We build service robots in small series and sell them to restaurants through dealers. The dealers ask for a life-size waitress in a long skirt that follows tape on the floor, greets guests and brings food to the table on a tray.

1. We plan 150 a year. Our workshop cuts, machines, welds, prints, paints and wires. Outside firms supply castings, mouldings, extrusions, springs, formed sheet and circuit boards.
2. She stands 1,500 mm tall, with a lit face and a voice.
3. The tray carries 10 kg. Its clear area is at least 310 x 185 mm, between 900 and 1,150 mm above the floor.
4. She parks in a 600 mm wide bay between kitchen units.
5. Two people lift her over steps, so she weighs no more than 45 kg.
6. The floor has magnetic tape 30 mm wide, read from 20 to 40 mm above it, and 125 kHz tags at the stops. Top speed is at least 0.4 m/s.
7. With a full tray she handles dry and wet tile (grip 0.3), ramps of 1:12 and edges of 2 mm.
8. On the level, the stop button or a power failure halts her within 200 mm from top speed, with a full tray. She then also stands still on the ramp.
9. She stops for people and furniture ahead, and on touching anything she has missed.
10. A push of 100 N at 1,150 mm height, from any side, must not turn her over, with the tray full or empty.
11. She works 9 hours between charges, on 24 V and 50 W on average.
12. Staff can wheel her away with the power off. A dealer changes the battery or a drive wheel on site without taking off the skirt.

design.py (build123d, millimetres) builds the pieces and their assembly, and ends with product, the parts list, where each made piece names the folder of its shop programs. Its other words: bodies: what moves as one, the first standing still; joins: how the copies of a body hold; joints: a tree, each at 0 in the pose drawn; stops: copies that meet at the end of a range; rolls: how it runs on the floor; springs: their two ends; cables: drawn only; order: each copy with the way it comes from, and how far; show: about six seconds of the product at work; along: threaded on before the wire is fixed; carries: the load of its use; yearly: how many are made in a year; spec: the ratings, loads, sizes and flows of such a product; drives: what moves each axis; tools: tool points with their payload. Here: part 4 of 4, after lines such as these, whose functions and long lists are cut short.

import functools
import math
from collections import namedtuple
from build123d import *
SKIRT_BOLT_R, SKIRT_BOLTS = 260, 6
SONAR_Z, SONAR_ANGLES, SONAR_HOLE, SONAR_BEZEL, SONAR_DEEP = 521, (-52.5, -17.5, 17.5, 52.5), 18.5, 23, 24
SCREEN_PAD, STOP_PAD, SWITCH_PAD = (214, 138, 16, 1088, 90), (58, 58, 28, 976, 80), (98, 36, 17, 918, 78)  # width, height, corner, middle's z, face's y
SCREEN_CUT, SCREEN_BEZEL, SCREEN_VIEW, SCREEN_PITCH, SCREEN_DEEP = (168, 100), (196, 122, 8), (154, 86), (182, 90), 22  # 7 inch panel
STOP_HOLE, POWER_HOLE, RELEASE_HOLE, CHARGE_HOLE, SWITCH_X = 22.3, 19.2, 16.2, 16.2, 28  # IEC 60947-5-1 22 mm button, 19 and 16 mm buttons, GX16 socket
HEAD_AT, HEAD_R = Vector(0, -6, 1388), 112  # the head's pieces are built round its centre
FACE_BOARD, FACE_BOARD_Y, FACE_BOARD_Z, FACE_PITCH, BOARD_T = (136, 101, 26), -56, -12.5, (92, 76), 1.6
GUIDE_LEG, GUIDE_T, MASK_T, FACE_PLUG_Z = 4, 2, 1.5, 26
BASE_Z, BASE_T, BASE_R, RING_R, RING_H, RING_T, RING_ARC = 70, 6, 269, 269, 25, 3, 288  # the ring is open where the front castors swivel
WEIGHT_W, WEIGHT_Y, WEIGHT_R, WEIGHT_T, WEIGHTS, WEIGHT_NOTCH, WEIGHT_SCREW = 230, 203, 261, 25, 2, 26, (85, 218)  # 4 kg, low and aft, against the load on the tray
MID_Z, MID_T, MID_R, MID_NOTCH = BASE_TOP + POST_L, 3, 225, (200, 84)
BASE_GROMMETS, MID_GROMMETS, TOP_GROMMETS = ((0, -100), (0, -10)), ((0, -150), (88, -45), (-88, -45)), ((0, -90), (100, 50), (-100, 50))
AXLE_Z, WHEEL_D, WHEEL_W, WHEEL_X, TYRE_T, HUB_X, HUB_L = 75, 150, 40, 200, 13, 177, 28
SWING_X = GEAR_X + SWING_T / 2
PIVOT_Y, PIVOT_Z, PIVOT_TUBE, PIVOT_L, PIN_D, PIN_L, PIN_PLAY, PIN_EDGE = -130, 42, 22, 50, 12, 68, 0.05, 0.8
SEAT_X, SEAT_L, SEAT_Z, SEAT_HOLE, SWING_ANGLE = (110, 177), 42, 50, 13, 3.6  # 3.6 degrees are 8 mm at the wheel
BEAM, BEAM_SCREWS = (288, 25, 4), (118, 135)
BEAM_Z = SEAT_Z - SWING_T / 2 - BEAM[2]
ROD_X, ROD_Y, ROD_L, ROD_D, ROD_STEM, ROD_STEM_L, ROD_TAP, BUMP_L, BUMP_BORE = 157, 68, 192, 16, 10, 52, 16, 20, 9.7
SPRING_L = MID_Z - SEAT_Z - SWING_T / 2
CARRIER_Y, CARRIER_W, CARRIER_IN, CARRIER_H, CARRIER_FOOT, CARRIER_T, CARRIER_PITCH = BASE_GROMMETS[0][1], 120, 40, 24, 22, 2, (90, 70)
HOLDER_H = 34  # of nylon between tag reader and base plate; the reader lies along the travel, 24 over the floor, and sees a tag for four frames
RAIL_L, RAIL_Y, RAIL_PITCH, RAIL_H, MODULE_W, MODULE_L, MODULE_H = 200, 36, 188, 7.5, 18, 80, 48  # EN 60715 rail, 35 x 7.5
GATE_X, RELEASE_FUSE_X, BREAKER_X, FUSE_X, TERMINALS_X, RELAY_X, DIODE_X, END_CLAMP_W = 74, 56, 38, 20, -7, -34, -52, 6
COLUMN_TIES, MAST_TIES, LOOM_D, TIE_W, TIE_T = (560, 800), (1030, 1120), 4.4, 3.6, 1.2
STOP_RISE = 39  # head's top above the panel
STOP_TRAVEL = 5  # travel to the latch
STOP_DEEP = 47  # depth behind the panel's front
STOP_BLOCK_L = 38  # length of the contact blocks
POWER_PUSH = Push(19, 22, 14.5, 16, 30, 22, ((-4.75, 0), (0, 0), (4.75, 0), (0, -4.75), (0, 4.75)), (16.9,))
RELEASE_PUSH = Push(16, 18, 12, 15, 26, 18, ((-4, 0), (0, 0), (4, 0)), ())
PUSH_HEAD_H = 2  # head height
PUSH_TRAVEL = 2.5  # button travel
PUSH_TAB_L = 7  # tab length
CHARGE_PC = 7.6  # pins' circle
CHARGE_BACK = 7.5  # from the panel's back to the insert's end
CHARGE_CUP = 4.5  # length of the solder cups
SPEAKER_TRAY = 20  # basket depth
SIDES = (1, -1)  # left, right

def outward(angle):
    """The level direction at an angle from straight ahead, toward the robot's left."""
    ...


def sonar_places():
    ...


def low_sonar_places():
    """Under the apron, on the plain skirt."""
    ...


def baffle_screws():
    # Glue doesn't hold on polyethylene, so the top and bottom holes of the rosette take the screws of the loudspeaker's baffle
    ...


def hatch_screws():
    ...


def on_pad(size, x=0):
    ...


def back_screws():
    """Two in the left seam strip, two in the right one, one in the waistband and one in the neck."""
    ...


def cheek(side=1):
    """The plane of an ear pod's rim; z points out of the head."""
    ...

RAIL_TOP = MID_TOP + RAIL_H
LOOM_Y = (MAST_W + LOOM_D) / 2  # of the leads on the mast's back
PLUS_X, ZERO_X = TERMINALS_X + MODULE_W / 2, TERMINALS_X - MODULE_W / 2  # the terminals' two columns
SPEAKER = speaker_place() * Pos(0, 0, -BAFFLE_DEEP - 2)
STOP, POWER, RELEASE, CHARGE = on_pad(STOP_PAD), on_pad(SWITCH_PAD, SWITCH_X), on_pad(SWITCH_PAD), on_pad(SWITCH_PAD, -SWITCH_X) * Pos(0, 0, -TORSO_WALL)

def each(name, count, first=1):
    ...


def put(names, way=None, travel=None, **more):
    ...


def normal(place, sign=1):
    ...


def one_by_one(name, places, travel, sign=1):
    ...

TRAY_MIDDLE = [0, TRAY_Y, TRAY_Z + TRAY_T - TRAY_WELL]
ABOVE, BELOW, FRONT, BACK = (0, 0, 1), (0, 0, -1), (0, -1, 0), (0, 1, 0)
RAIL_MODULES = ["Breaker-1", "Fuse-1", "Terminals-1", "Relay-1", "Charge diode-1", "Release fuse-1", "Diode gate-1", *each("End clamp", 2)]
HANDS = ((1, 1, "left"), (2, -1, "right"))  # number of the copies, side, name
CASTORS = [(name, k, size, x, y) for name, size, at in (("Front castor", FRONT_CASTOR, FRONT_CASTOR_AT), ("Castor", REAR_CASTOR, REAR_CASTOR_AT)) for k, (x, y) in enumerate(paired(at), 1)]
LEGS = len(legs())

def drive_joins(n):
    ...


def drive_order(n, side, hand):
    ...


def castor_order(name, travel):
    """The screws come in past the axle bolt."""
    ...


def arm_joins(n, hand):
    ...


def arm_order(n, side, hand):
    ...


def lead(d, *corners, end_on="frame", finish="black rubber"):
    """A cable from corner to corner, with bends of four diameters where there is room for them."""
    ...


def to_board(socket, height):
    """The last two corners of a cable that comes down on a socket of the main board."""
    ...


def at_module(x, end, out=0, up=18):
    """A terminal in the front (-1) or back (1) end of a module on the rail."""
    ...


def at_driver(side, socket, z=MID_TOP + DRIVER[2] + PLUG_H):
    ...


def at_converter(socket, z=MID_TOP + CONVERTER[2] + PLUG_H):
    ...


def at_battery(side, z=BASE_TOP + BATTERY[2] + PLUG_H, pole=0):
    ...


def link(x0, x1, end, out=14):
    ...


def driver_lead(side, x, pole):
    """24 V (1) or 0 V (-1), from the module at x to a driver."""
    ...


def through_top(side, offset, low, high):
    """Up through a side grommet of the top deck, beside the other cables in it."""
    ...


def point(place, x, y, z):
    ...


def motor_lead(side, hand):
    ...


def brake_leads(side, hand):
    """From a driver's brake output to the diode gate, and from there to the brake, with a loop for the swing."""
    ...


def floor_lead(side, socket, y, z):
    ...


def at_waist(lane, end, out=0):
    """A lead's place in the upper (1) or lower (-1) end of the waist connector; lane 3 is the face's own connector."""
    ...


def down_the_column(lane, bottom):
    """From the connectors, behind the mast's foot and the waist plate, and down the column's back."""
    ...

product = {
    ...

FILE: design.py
    # Machine screws in metal go in with a medium threadlocker. The face cover lies on double-sided tape, and is peeled off with its rim to reach the face board and the head's screws.
    "joins": [
        ["Skirt ring-1", "Base plate-1", "weld"], ["Column-1", "Top deck-1", "weld"], ["Waist plate-1", "Column-1", "weld"], ["Mast-1", "Mast foot-1", "weld"], ["Neck plate-1", "Mast-1", "weld"],
        *(join for n in range(1, LEGS + 1) for join in ([f"Anti-tip leg-{n}", "Base plate-1", "weld"], [f"Glide-{n}", f"Anti-tip leg-{n}", "press"])),
        *(join for n, _, hand in HANDS for join in drive_joins(n) + arm_joins(n, hand)),
        *([copy, host, how] for names, host, how in (
            (each("Deck nut", 8), "Middle deck-1", "press"), (each("Tray insert", 4), "Tray-1", "press"), (each("Hatch insert", 4), "Skirt-1", "press"), (each("Screen insert", 4), "Torso back-1", "press"),
            (each("Back insert", 2), "Seam strip left-1", "press"), (each("Back insert", 2, 3), "Seam strip right-1", "press"), (["Back insert-5", *each("Waist insert", 4)], "Waistband-1", "press"),
            (["Back insert-6"], "Neck-1", "press"), (each("Head insert", 8), "Head shell-1", "glue"), (each("Ultrasonic sensor", 4) + each("Low sensor", 4), "Skirt-1", "snap"), (each("Rivet nut", SKIRT_BOLTS), "Skirt-1", "crimp"),
            (each("Thin grommet", 3), "Middle deck-1", "snap"), (each("Thick grommet", 2), "Base plate-1", "snap"), (each("Top grommet", 3), "Top deck-1", "snap"),
            (RAIL_MODULES, "Rail-1", "snap"), (each("Battery strap", 2), "Battery-1", "tie"), (each("Battery strap", 2), "Base plate-1", "tie"),
            (each("Cable tie", 2), "Mast-1", "tie"), (each("Column tie", 2), "Column-1", "tie"), (["Mast-1", "Waist connector-1", "Face connector-1"], "Plug tie-1", "tie"),
            (["Seam strip left-1", "Seam strip right-1", "Waistband-1", "Neck-1"], "Torso front-1", "glue")) for copy in names),
        ["Face cover-1", "Head shell-1", "glue"], ["Face rim-1", "Face cover-1", "glue"], ["Bow band-1", "Neck-1", "tie"],
        ["Bow-1", "Bow band-1", "sew"], ["Screen glass-1", "Touch screen-1", "glue"],
        ["Charge socket insert-1", "Charge socket-1", "press"], ["Charge socket pins-1", "Charge socket insert-1", "press"],
    ],
    "joints": [
        # The swing arms are drawn at ride height. A wheel sinks below it only into a dip of the floor, or when the robot is lifted.
        *({"name": f"{hand} swing", "type": "hinge", "on": "frame", "moves": f"{hand} swing", "at": [side * SWING_X, PIVOT_Y, PIVOT_Z], "axis": [1, 0, 0], "range": [-SWING_ANGLE, SWING_ANGLE]} for _, side, hand in HANDS),
        *({"name": f"{hand} wheel", "type": "hinge", "on": f"{hand} swing", "moves": f"{hand} wheel", "at": [side * WHEEL_X, 0, AXLE_Z], "axis": [1, 0, 0]} for _, side, hand in HANDS),
        *({"name": f"castor swivel {n}", "type": "hinge", "on": "frame", "moves": f"castor fork {n}", "at": [x, y, size.height], "axis": [0, 0, 1]} for n, (_, _, size, x, y) in enumerate(CASTORS, 1)),
        *({"name": f"castor wheel {n}", "type": "hinge", "on": f"castor fork {n}", "moves": f"castor wheel {n}", "at": [x, y + size.trail, size.d / 2], "axis": [1, 0, 0]} for n, (_, _, size, x, y) in enumerate(CASTORS, 1)),
        {"name": "stop button", "type": "slide", "on": "frame", "moves": "stop head", "at": list(point(STOP, 0, 0, STOP_RISE)), "axis": [0, -1, 0], "range": [0, STOP_TRAVEL]},
        *({"name": name, "type": "slide", "on": "frame", "moves": name, "at": list(point(place, 0, 0, PUSH_HEAD_H)), "axis": [0, -1, 0], "range": [0, PUSH_TRAVEL]}
          for name, place in (("power button", POWER), ("release button", RELEASE))),
    ],
    "stops": [stop for n, _, hand in HANDS for stop in ({"joint": f"{hand} swing", "at": SWING_ANGLE, "between": [f"Spring seat-{n}", f"Buffer-{n}"]},
                                                        {"joint": f"{hand} swing", "at": -SWING_ANGLE, "between": [f"Spring seat-{n}", f"Droop washer-{n}"]})],
    "springs": [*({"copy": f"Spring-{n}", "from": [f"{hand} swing", [side * ROD_X, ROD_Y, MID_Z - SPRING_L]], "to": ["frame", [side * ROD_X, ROD_Y, MID_Z]]} for n, side, hand in HANDS),
                {"copy": "Twist beam-1", "from": ["left swing", [BEAM[0] / 2, ROD_Y, BEAM_Z + BEAM[2]]], "to": ["right swing", [-BEAM[0] / 2, ROD_Y, BEAM_Z + BEAM[2]]]}],
    "drives": [{"joint": f"{hand} wheel", "by": [f"Gearmotor-{n}", f"Gearmotor shaft-{n}"], "rated": 7, "peak": 8, "speed": 360, "brake": True} for n, _, hand in HANDS],
    "tools": [{"on": "Tray-1", "at": TRAY_MIDDLE, "payload_kg": 10}],
    "carries": [{"on": ["Tray-1"], "newtons": 100}],
    "rolls": {"along": [0, -1, 0], "wheels": [*([f"{hand} wheel", f"Tyre-{n}"] for n, _, hand in HANDS), *([f"castor wheel {n}", f"{name} wheel-{k}"] for n, (name, k, *_) in enumerate(CASTORS, 1))]},
    # 24 V, 10 A at most: battery, breaker 16 A, fuse 12 A, terminals; 0 V comes back through the terminals' second column. The 24 V and 0 V leads are single cores, the others sheathed cables.
    # 24 V for the drives: terminals, relay, one 10 A driver for each 3.8 A motor, set to 4.5 A. Phases and Hall signals share the motor's lead.
    # 24 V for the brakes, 0.2 A each, in two-core leads: through the diode gate, either from their driver's output, or from the terminals ahead of the relay, by a 2 A fuse and the release button.
    # Each driver has a control lead from the main board, which also brings back its motor's current, 25 N of thrust an ampere. The board's accelerometer tells what slope and speeding up take of that.
    # Contact stop: 25 N more than these and the rolling drag explain, for 20 mm of wheel travel or 0.3 s at a stand, open the relay, whether skirt, figure or tray is pushing, forward or back.
    # That is under the 63 N at which the tyres spin on wet tile and the 33 N at the tray that lift the front castors; a 3 mm edge is climbed within 15 mm, and doesn't trip it.
    # 12 V, 1.2 A at most: converter, 2 A fuse on the main board, and from there screen, track sensor, tag reader, face board and relay coil. A third core brings the pack's voltage to the controller.
    # 5 V, 0.9 A at most: made on the main board for controller, voice amplifier, loudspeaker and the eight ultrasonic sensors.
    # The power button turns the converter on. The charge socket leads through a blocking diode to the battery's fused charge port (5 A), so its pins are dead without the charger;
    # its third pin, bridged in the charger's plug, holds the converter off, so that the robot can't drive off on its lead.
    # The drivers brake at 0.5 m/s2. The stop button's first contact lies in series with the relay's coil, and its second feeds both drivers' enable inputs: either cuts the drives, and the logic stays on.
    # Without power the brakes close, with 2.5 N m at each wheel: the loaded robot stops from 0.47 m/s within 0.12 m, at 1.2 m/s2 and a grip of 0.32, and stands on a 1:12 ramp (46 N against 67).
    # While the release button is held they open, also with the power off or the stop button down, and about 25 N wheel it away. The controller parks it with a tenth of the charge left, which works them for hours.
    # Every lead is made up beforehand and plugged in; no two kinds of socket on the main board take the same plug. The figure's leads part at two connectors behind the back shell.
    "cables": [
        lead(4, at_battery(1, pole=1), at_battery(1, RAIL_TOP + 18, 1), at_module(BREAKER_X, 1, 25), at_module(BREAKER_X, 1), finish="red rubber"),
        lead(4, at_battery(1, pole=-1), at_battery(1, RAIL_TOP + 8, -1), at_module(ZERO_X, 1, 60, 8), at_module(ZERO_X, 1, 0, 8)),
        link(BREAKER_X, FUSE_X, -1), link(FUSE_X, PLUS_X + 3, 1), link(PLUS_X - 3, RELAY_X, 1), link(PLUS_X + 3, RELEASE_FUSE_X, -1, 24), link(RELEASE_FUSE_X - 4, GATE_X - 4, 1),
        lead(4, at_module(TERMINALS_X, -1), at_module(TERMINALS_X, -1, 18), (TERMINALS_X, -22, 295), at_converter(-1, 295), at_converter(-1), finish="red rubber"),
        *(driver_lead(side, x, pole) for side in SIDES for x, pole in ((RELAY_X, 1), (ZERO_X, -1))),
        *(cable for _, side, hand in HANDS for cable in (motor_lead(side, hand), *brake_leads(side, hand))),
        *(lead(4, at_driver(side, 1), at_driver(side, 1, 335), *through_top(side, (0, -4), 335, 425), *to_board(f"{hand} driver", 425)) for _, side, hand in HANDS),
        lead(4, at_converter(1), at_converter(1, 355), *through_top(-1, (-3.5, 2), 355, 450), *to_board("supply", 450), finish="red rubber"),
        lead(3, (RELAY_X, RAIL_Y, RAIL_TOP + MODULE_H + 10), (RELAY_X, RAIL_Y, 345), *through_top(-1, (3.5, 2), 345, 437), *to_board("relay", 437)),
        floor_lead(-1, "track", CARRIER_Y, BASE_Z - CARRIER_H), floor_lead(1, "tag", BASE_GROMMETS[1][1], BASE_Z - HOLDER_H),
        *(lead(3, point(place, 0, 0, -SONAR_DEEP), point(place, 0, 0, -SONAR_DEEP - 25), (math.copysign(50, place.position.X), 0, 480), *to_board(f"sonar {n}", 465)) for n, place in enumerate(sonar_places(), 1)),
        *(lead(3, point(place, 0, 0, -SONAR_DEEP), point(place, 0, 0, -SONAR_DEEP - 15), outward(angle) * 234 + (0, 0, 300), outward(angle) * 212 + (0, 0, 430), (math.copysign(50, angle), 0, 480),
               *to_board(f"low {n}", 455)) for n, (angle, place) in enumerate(zip(SONAR_ANGLES, low_sonar_places()), 1)),
        lead(3, point(SPEAKER, 3, -31, -SPEAKER_TRAY - 1.5), point(SPEAKER, 3, -31, -SPEAKER_TRAY - 20), (70, -20, 600), *to_board("speaker", 490)),
        lead(4, point(on_pad(SCREEN_PAD), 10, 0, -SCREEN_DEEP), (-10, LOOM_Y, SCREEN_PAD[3]), (-10, LOOM_Y, MAST_TIES[0] - 15), at_waist(-2, 1, 15), at_waist(-2, 1)),
        lead(4, point(STOP, 5, STOP_BLOCK_L / 2, 8 - STOP_DEEP), point(STOP, 5, STOP_BLOCK_L / 2 + 20, 8 - STOP_DEEP), at_waist(-1, 1, 51), at_waist(-1, 1)),
        lead(4, HEAD_AT + (0, FACE_BOARD_Y, FACE_PLUG_Z), (10, LOOM_Y, HEAD_AT.Z + FACE_PLUG_Z), (10, LOOM_Y, MAST_TIES[0] - 10), (26, 20, 1005), at_waist(3, 1, 20), at_waist(3, 1)),
        lead(4, point(POWER, 0, 0, -POWER_PUSH.depth - PUSH_TAB_L), (SWITCH_X, 28, SWITCH_PAD[3]), (SWITCH_X + 6, 40, 990), at_waist(2, 1, 26), at_waist(2, 1)),
        lead(3, point(RELEASE, -2, 0, -RELEASE_PUSH.depth - PUSH_TAB_L), (16, 45, 945), (16, 45, 984), at_waist(1, 1, 20), at_waist(1, 1)),
        lead(4, point(CHARGE, 0, -CHARGE_PC / 2, -CHARGE_BACK - CHARGE_CUP), (-SWITCH_X, 36, SWITCH_PAD[3] - CHARGE_PC / 2), (-SWITCH_X, 27, 995), at_waist(0, 1, 31), at_waist(0, 1), finish="red rubber"),
        lead(4, *down_the_column(-2, 500), *to_board("screen", 450)), lead(4, *down_the_column(-1, 500), *to_board("stop", 450)), lead(4, *down_the_column(3, 510), *to_board("face", 460)),
        lead(4, *down_the_column(2, 520), *through_top(1, (3.5, 2), 470, 352), at_converter(0, 340), at_converter(0)),
        lead(3, *down_the_column(1, 535), *through_top(1, (0, 9), 480, 330), at_module(GATE_X + 4, 1, 26, 60), at_module(GATE_X + 4, 1, 26), at_module(GATE_X + 4, 1)),
        lead(4, *down_the_column(0, 530), *through_top(-1, (0, 9), 480, 330), (-80, -30, 300), at_module(DIODE_X, -1, 26), at_module(DIODE_X, -1), finish="red rubber"),
        lead(4, at_module(DIODE_X, 1), at_module(DIODE_X, 1, 25), at_battery(-1, RAIL_TOP + 18), at_battery(-1), finish="red rubber"),
        lead(2, point(CHARGE, -3.3, 1.9, -CHARGE_BACK - CHARGE_CUP), (3.3 - SWITCH_X, 33, SWITCH_PAD[3] + 2), (SWITCH_X - 4.75, 33, SWITCH_PAD[3]), point(POWER, 4.75, 0, -POWER_PUSH.depth - PUSH_TAB_L)),
    ],
    # Base, swing arms, top deck with column, mast and arm tubes are welded in jigs and coated before anything else is fitted; their pieces stand here beside the steps that fit them
    "order": [
        put("Base plate-1"), put(each("Anti-tip leg", LEGS), BELOW, 10), put("Skirt ring-1", BELOW, 70), put(each("Glide", LEGS), BELOW, 15), put(each("Thick grommet", 2), ABOVE, 12),
        *castor_order("Castor", 70), *(put(name, BELOW, 60) for name in each("Counterweight", WEIGHTS)), put(each("Weight screw", 2), BELOW, 60),
        put(each("Bridge spacer", 4), ABOVE, 10), put("Castor bridge-1", ABOVE, 10), put(each("Bridge screw", 4), ABOVE, 45),
        put(each("Clevis", 2), BELOW, 50), put(each("Clevis screw", 8), BELOW, 60), put("Tag holder-1", BELOW, 40), put("Tag reader-1", BELOW, 20), put(each("Tag screw", 2), ABOVE, 50),
        put(each("Battery angle", 6), ABOVE, 10), put(each("Angle washer", 6), ABOVE, 35), put(each("Angle screw", 6), ABOVE, 35), put("Battery-1", ABOVE, 40), put(each("Battery strap", 2), in_place="threaded"),
        put(each("Post", 4), ABOVE, 10), put(each("Post screw", 4), BELOW, 25),
        {"group": "middle deck", "steps": [put("Middle deck-1"), put(each("Deck nut", 8), BELOW, 5), put(each("Thin grommet", 3), ABOVE, 10), put(each("Motor driver", 2) + ["Converter-1", "Rail-1"], ABOVE, 10),
                                           put(each("Deck screw", 8), ABOVE, 40), *(put(name, ABOVE, 60) for name in RAIL_MODULES)]},
        put("@middle deck", ABOVE, 30), *(step for hand in HANDS for step in drive_order(*hand)),
        put("Twist beam-1", BELOW, 50), put(each("Beam screw", 4), BELOW, 50), *castor_order("Front castor", 100),
        {"group": "track sensor", "steps": [put("Sensor carrier-1"), put("Track sensor-1", BELOW, 10), put(each("Sensor screw", 2), ABOVE, 30)]},
        put("@track sensor", BELOW, 40), put(each("Carrier screw", 4), BELOW, 45), put(each("Post", 4, 5), ABOVE, 20),
        {"group": "top deck", "steps": [put("Top deck-1"), put("Column-1", ABOVE, 10), put("Waist plate-1", ABOVE, 10), put(each("Top grommet", 3), ABOVE, 12), put(each("Standoff", 4), ABOVE, 10),
                                        put("Main board-1", ABOVE, 10), put(each("Board screw", 4), ABOVE, 10)]},
        put("@top deck", ABOVE, 25), put(each("Post washer", 4), ABOVE, 15), put(each("Post nut", 4), ABOVE, 15), put(each("Column tie", 2), in_place="tied"), put("Hem band-1", ABOVE, 860),
        put(each("Hem spacer", SKIRT_BOLTS), ABOVE, 10),
        {"group": "loudspeaker", "steps": [put("Speaker baffle-1"), put([f"Speaker {part}-1" for part in ("frame", "magnet", "cone", "terminals")], normal(SPEAKER, -1), 10), put(each("Speaker screw", 4), normal(SPEAKER, -1), 15)]},
        {"group": "skirt", "steps": [put("Skirt-1"), put(each("Rivet nut", SKIRT_BOLTS), BELOW, 20), *one_by_one("Hatch insert", hatch_screws(), 15),
                                     *one_by_one("Ultrasonic sensor", sonar_places(), 30), *one_by_one("Low sensor", low_sonar_places(), 30),
                                     put("@loudspeaker", path=[list(normal(SPEAKER, -20)), [0, 0, -750]]), *one_by_one("Baffle screw", baffle_screws(), 20)]},
        put("@skirt", ABOVE, 820), put(each("Skirt screw", SKIRT_BOLTS), BELOW, 50),
        {"group": "waistband", "steps": [put("Waistband-1"), put(each("Waist insert", 4), ABOVE, 30), put("Back insert-5", normal(back_screws()[4]), 15)]},
        {"group": "mast", "steps": [put("Mast-1"), put("Mast foot-1", BELOW, 10), put("Neck plate-1", FRONT, 10),
                                    *(put(f"{name}-{n}", (side, 0, 0), 10) for n, side, _ in HANDS for name in ("Shoulder bar", "Shoulder flange")),
                                    put("@waistband", BELOW, 30), put(each("Waist screw", 4), ABOVE, 25)]},
        put("@mast", ABOVE, 50), put(each("Foot washer", 4), ABOVE, 20), put(each("Foot screw", 4), ABOVE, 30),
        put("Waist connector-1", BACK, 30), put("Face connector-1", (1, 0, 0), 30), put("Plug tie-1", in_place="tied"),
        *(step for hand in HANDS for step in arm_order(*hand)),
        {"group": "neck", "steps": [put("Neck-1"), put("Back insert-6", normal(back_screws()[5]), 15)]}, put("@neck", ABOVE, 210), put("Neck screw-1", BACK, 50),
        *({"group": f"{hand} strip", "steps": [put(f"Seam strip {hand}-1"), *(put(f"Back insert-{k}", normal(back_screws()[k - 1]), 15) for k in (2 * n - 1, 2 * n))]} for n, _, hand in HANDS),
        {"group": "front", "steps": [put("Torso front-1"), *(put(f"@{hand} strip", path=[[-10 * side, 0, 0], [0, 40, 0]]) for _, side, hand in HANDS)]},
        put("@front", path=[[0, -75, 0], [0, 0, 520]]), put(each("Cable tie", 2), in_place="tied"),
        {"group": "back", "steps": [put("Torso back-1"), put(each("Screen insert", 4), BACK, 8),
                                    put(["Stop button body-1", "Stop button head-1"], BACK, 20), put("Stop button nut-1", FRONT, 15), put("Stop button contacts-1", FRONT, 10),
                                    put(["Power switch-1", "Power button-1"], BACK, 45), put("Power switch nut-1", FRONT, 40),
                                    put(["Release switch-1", "Release button-1"], BACK, 40), put("Release switch nut-1", FRONT, 40),
                                    put(["Charge socket-1", "Charge socket insert-1", "Charge socket pins-1"], FRONT, 15), put("Charge socket nut-1", BACK, 12)]},
        put("@back", BACK, 100), *one_by_one("Back screw", back_screws(), 15),
        put(["Touch screen-1", "Screen glass-1"], BACK, 30), put(each("Screen screw", 4), BACK, 15),
        {"group": "head", "steps": [put("Head shell-1"), put(each("Head insert", 8), FRONT, 180), put("Ear pod left-1", normal(cheek(1)), 30), put("Ear pod right-1", normal(cheek(-1)), 30), put(each("Pod screw", 4), FRONT, 180)]},
        put("@head", ABOVE, 110), put(each("Head washer", 3), FRONT, 100), put(each("Head screw", 3), FRONT, 100), put("Face board-1", FRONT, 60), put("Light guide-1", FRONT, 60), put("Light mask-1", FRONT, 60),
        put(each("Face screw", 4), FRONT, 50), put("Face cover-1", FRONT, 30), put("Face rim-1", FRONT, 45),
        put("Tray plate-1", ABOVE, 20), put(each("Wrist washer", 4), ABOVE, 10), put(each("Wrist screw", 4), ABOVE, 20),
        {"group": "tray", "steps": [put("Tray-1"), put(each("Tray insert", 4), BELOW, 12)]}, put("@tray", ABOVE, 20), put(each("Tray screw", 4), BELOW, 20),
        put("Hatch-1", BACK, 30), *one_by_one("Hatch screw", hatch_screws(), 12), put("Bow band-1", in_place="tied"), put("Bow-1", FRONT, 30),
    ],
    "show": [
        {"move": {"power button": PUSH_TRAVEL}, "seconds": 0.3}, {"light": True, "seconds": 0.5}, {"move": {"roll": 700}, "seconds": 2.4},
        {"move": {"roll": 600, **{f"castor swivel {n}": 180 for n in range(1, 5)}}, "seconds": 1}, {"move": {"roll": 0}, "seconds": 2.1},
    ],
    "spec": {"grams": 45000, "size": [None, None, 1500], "volts": 24, "watts": 50, "run_hours": 9, "loads": [{"on": "Tray-1", "newtons": 100, "way": [0, 0, -1], "at": TRAY_MIDDLE}]},
}
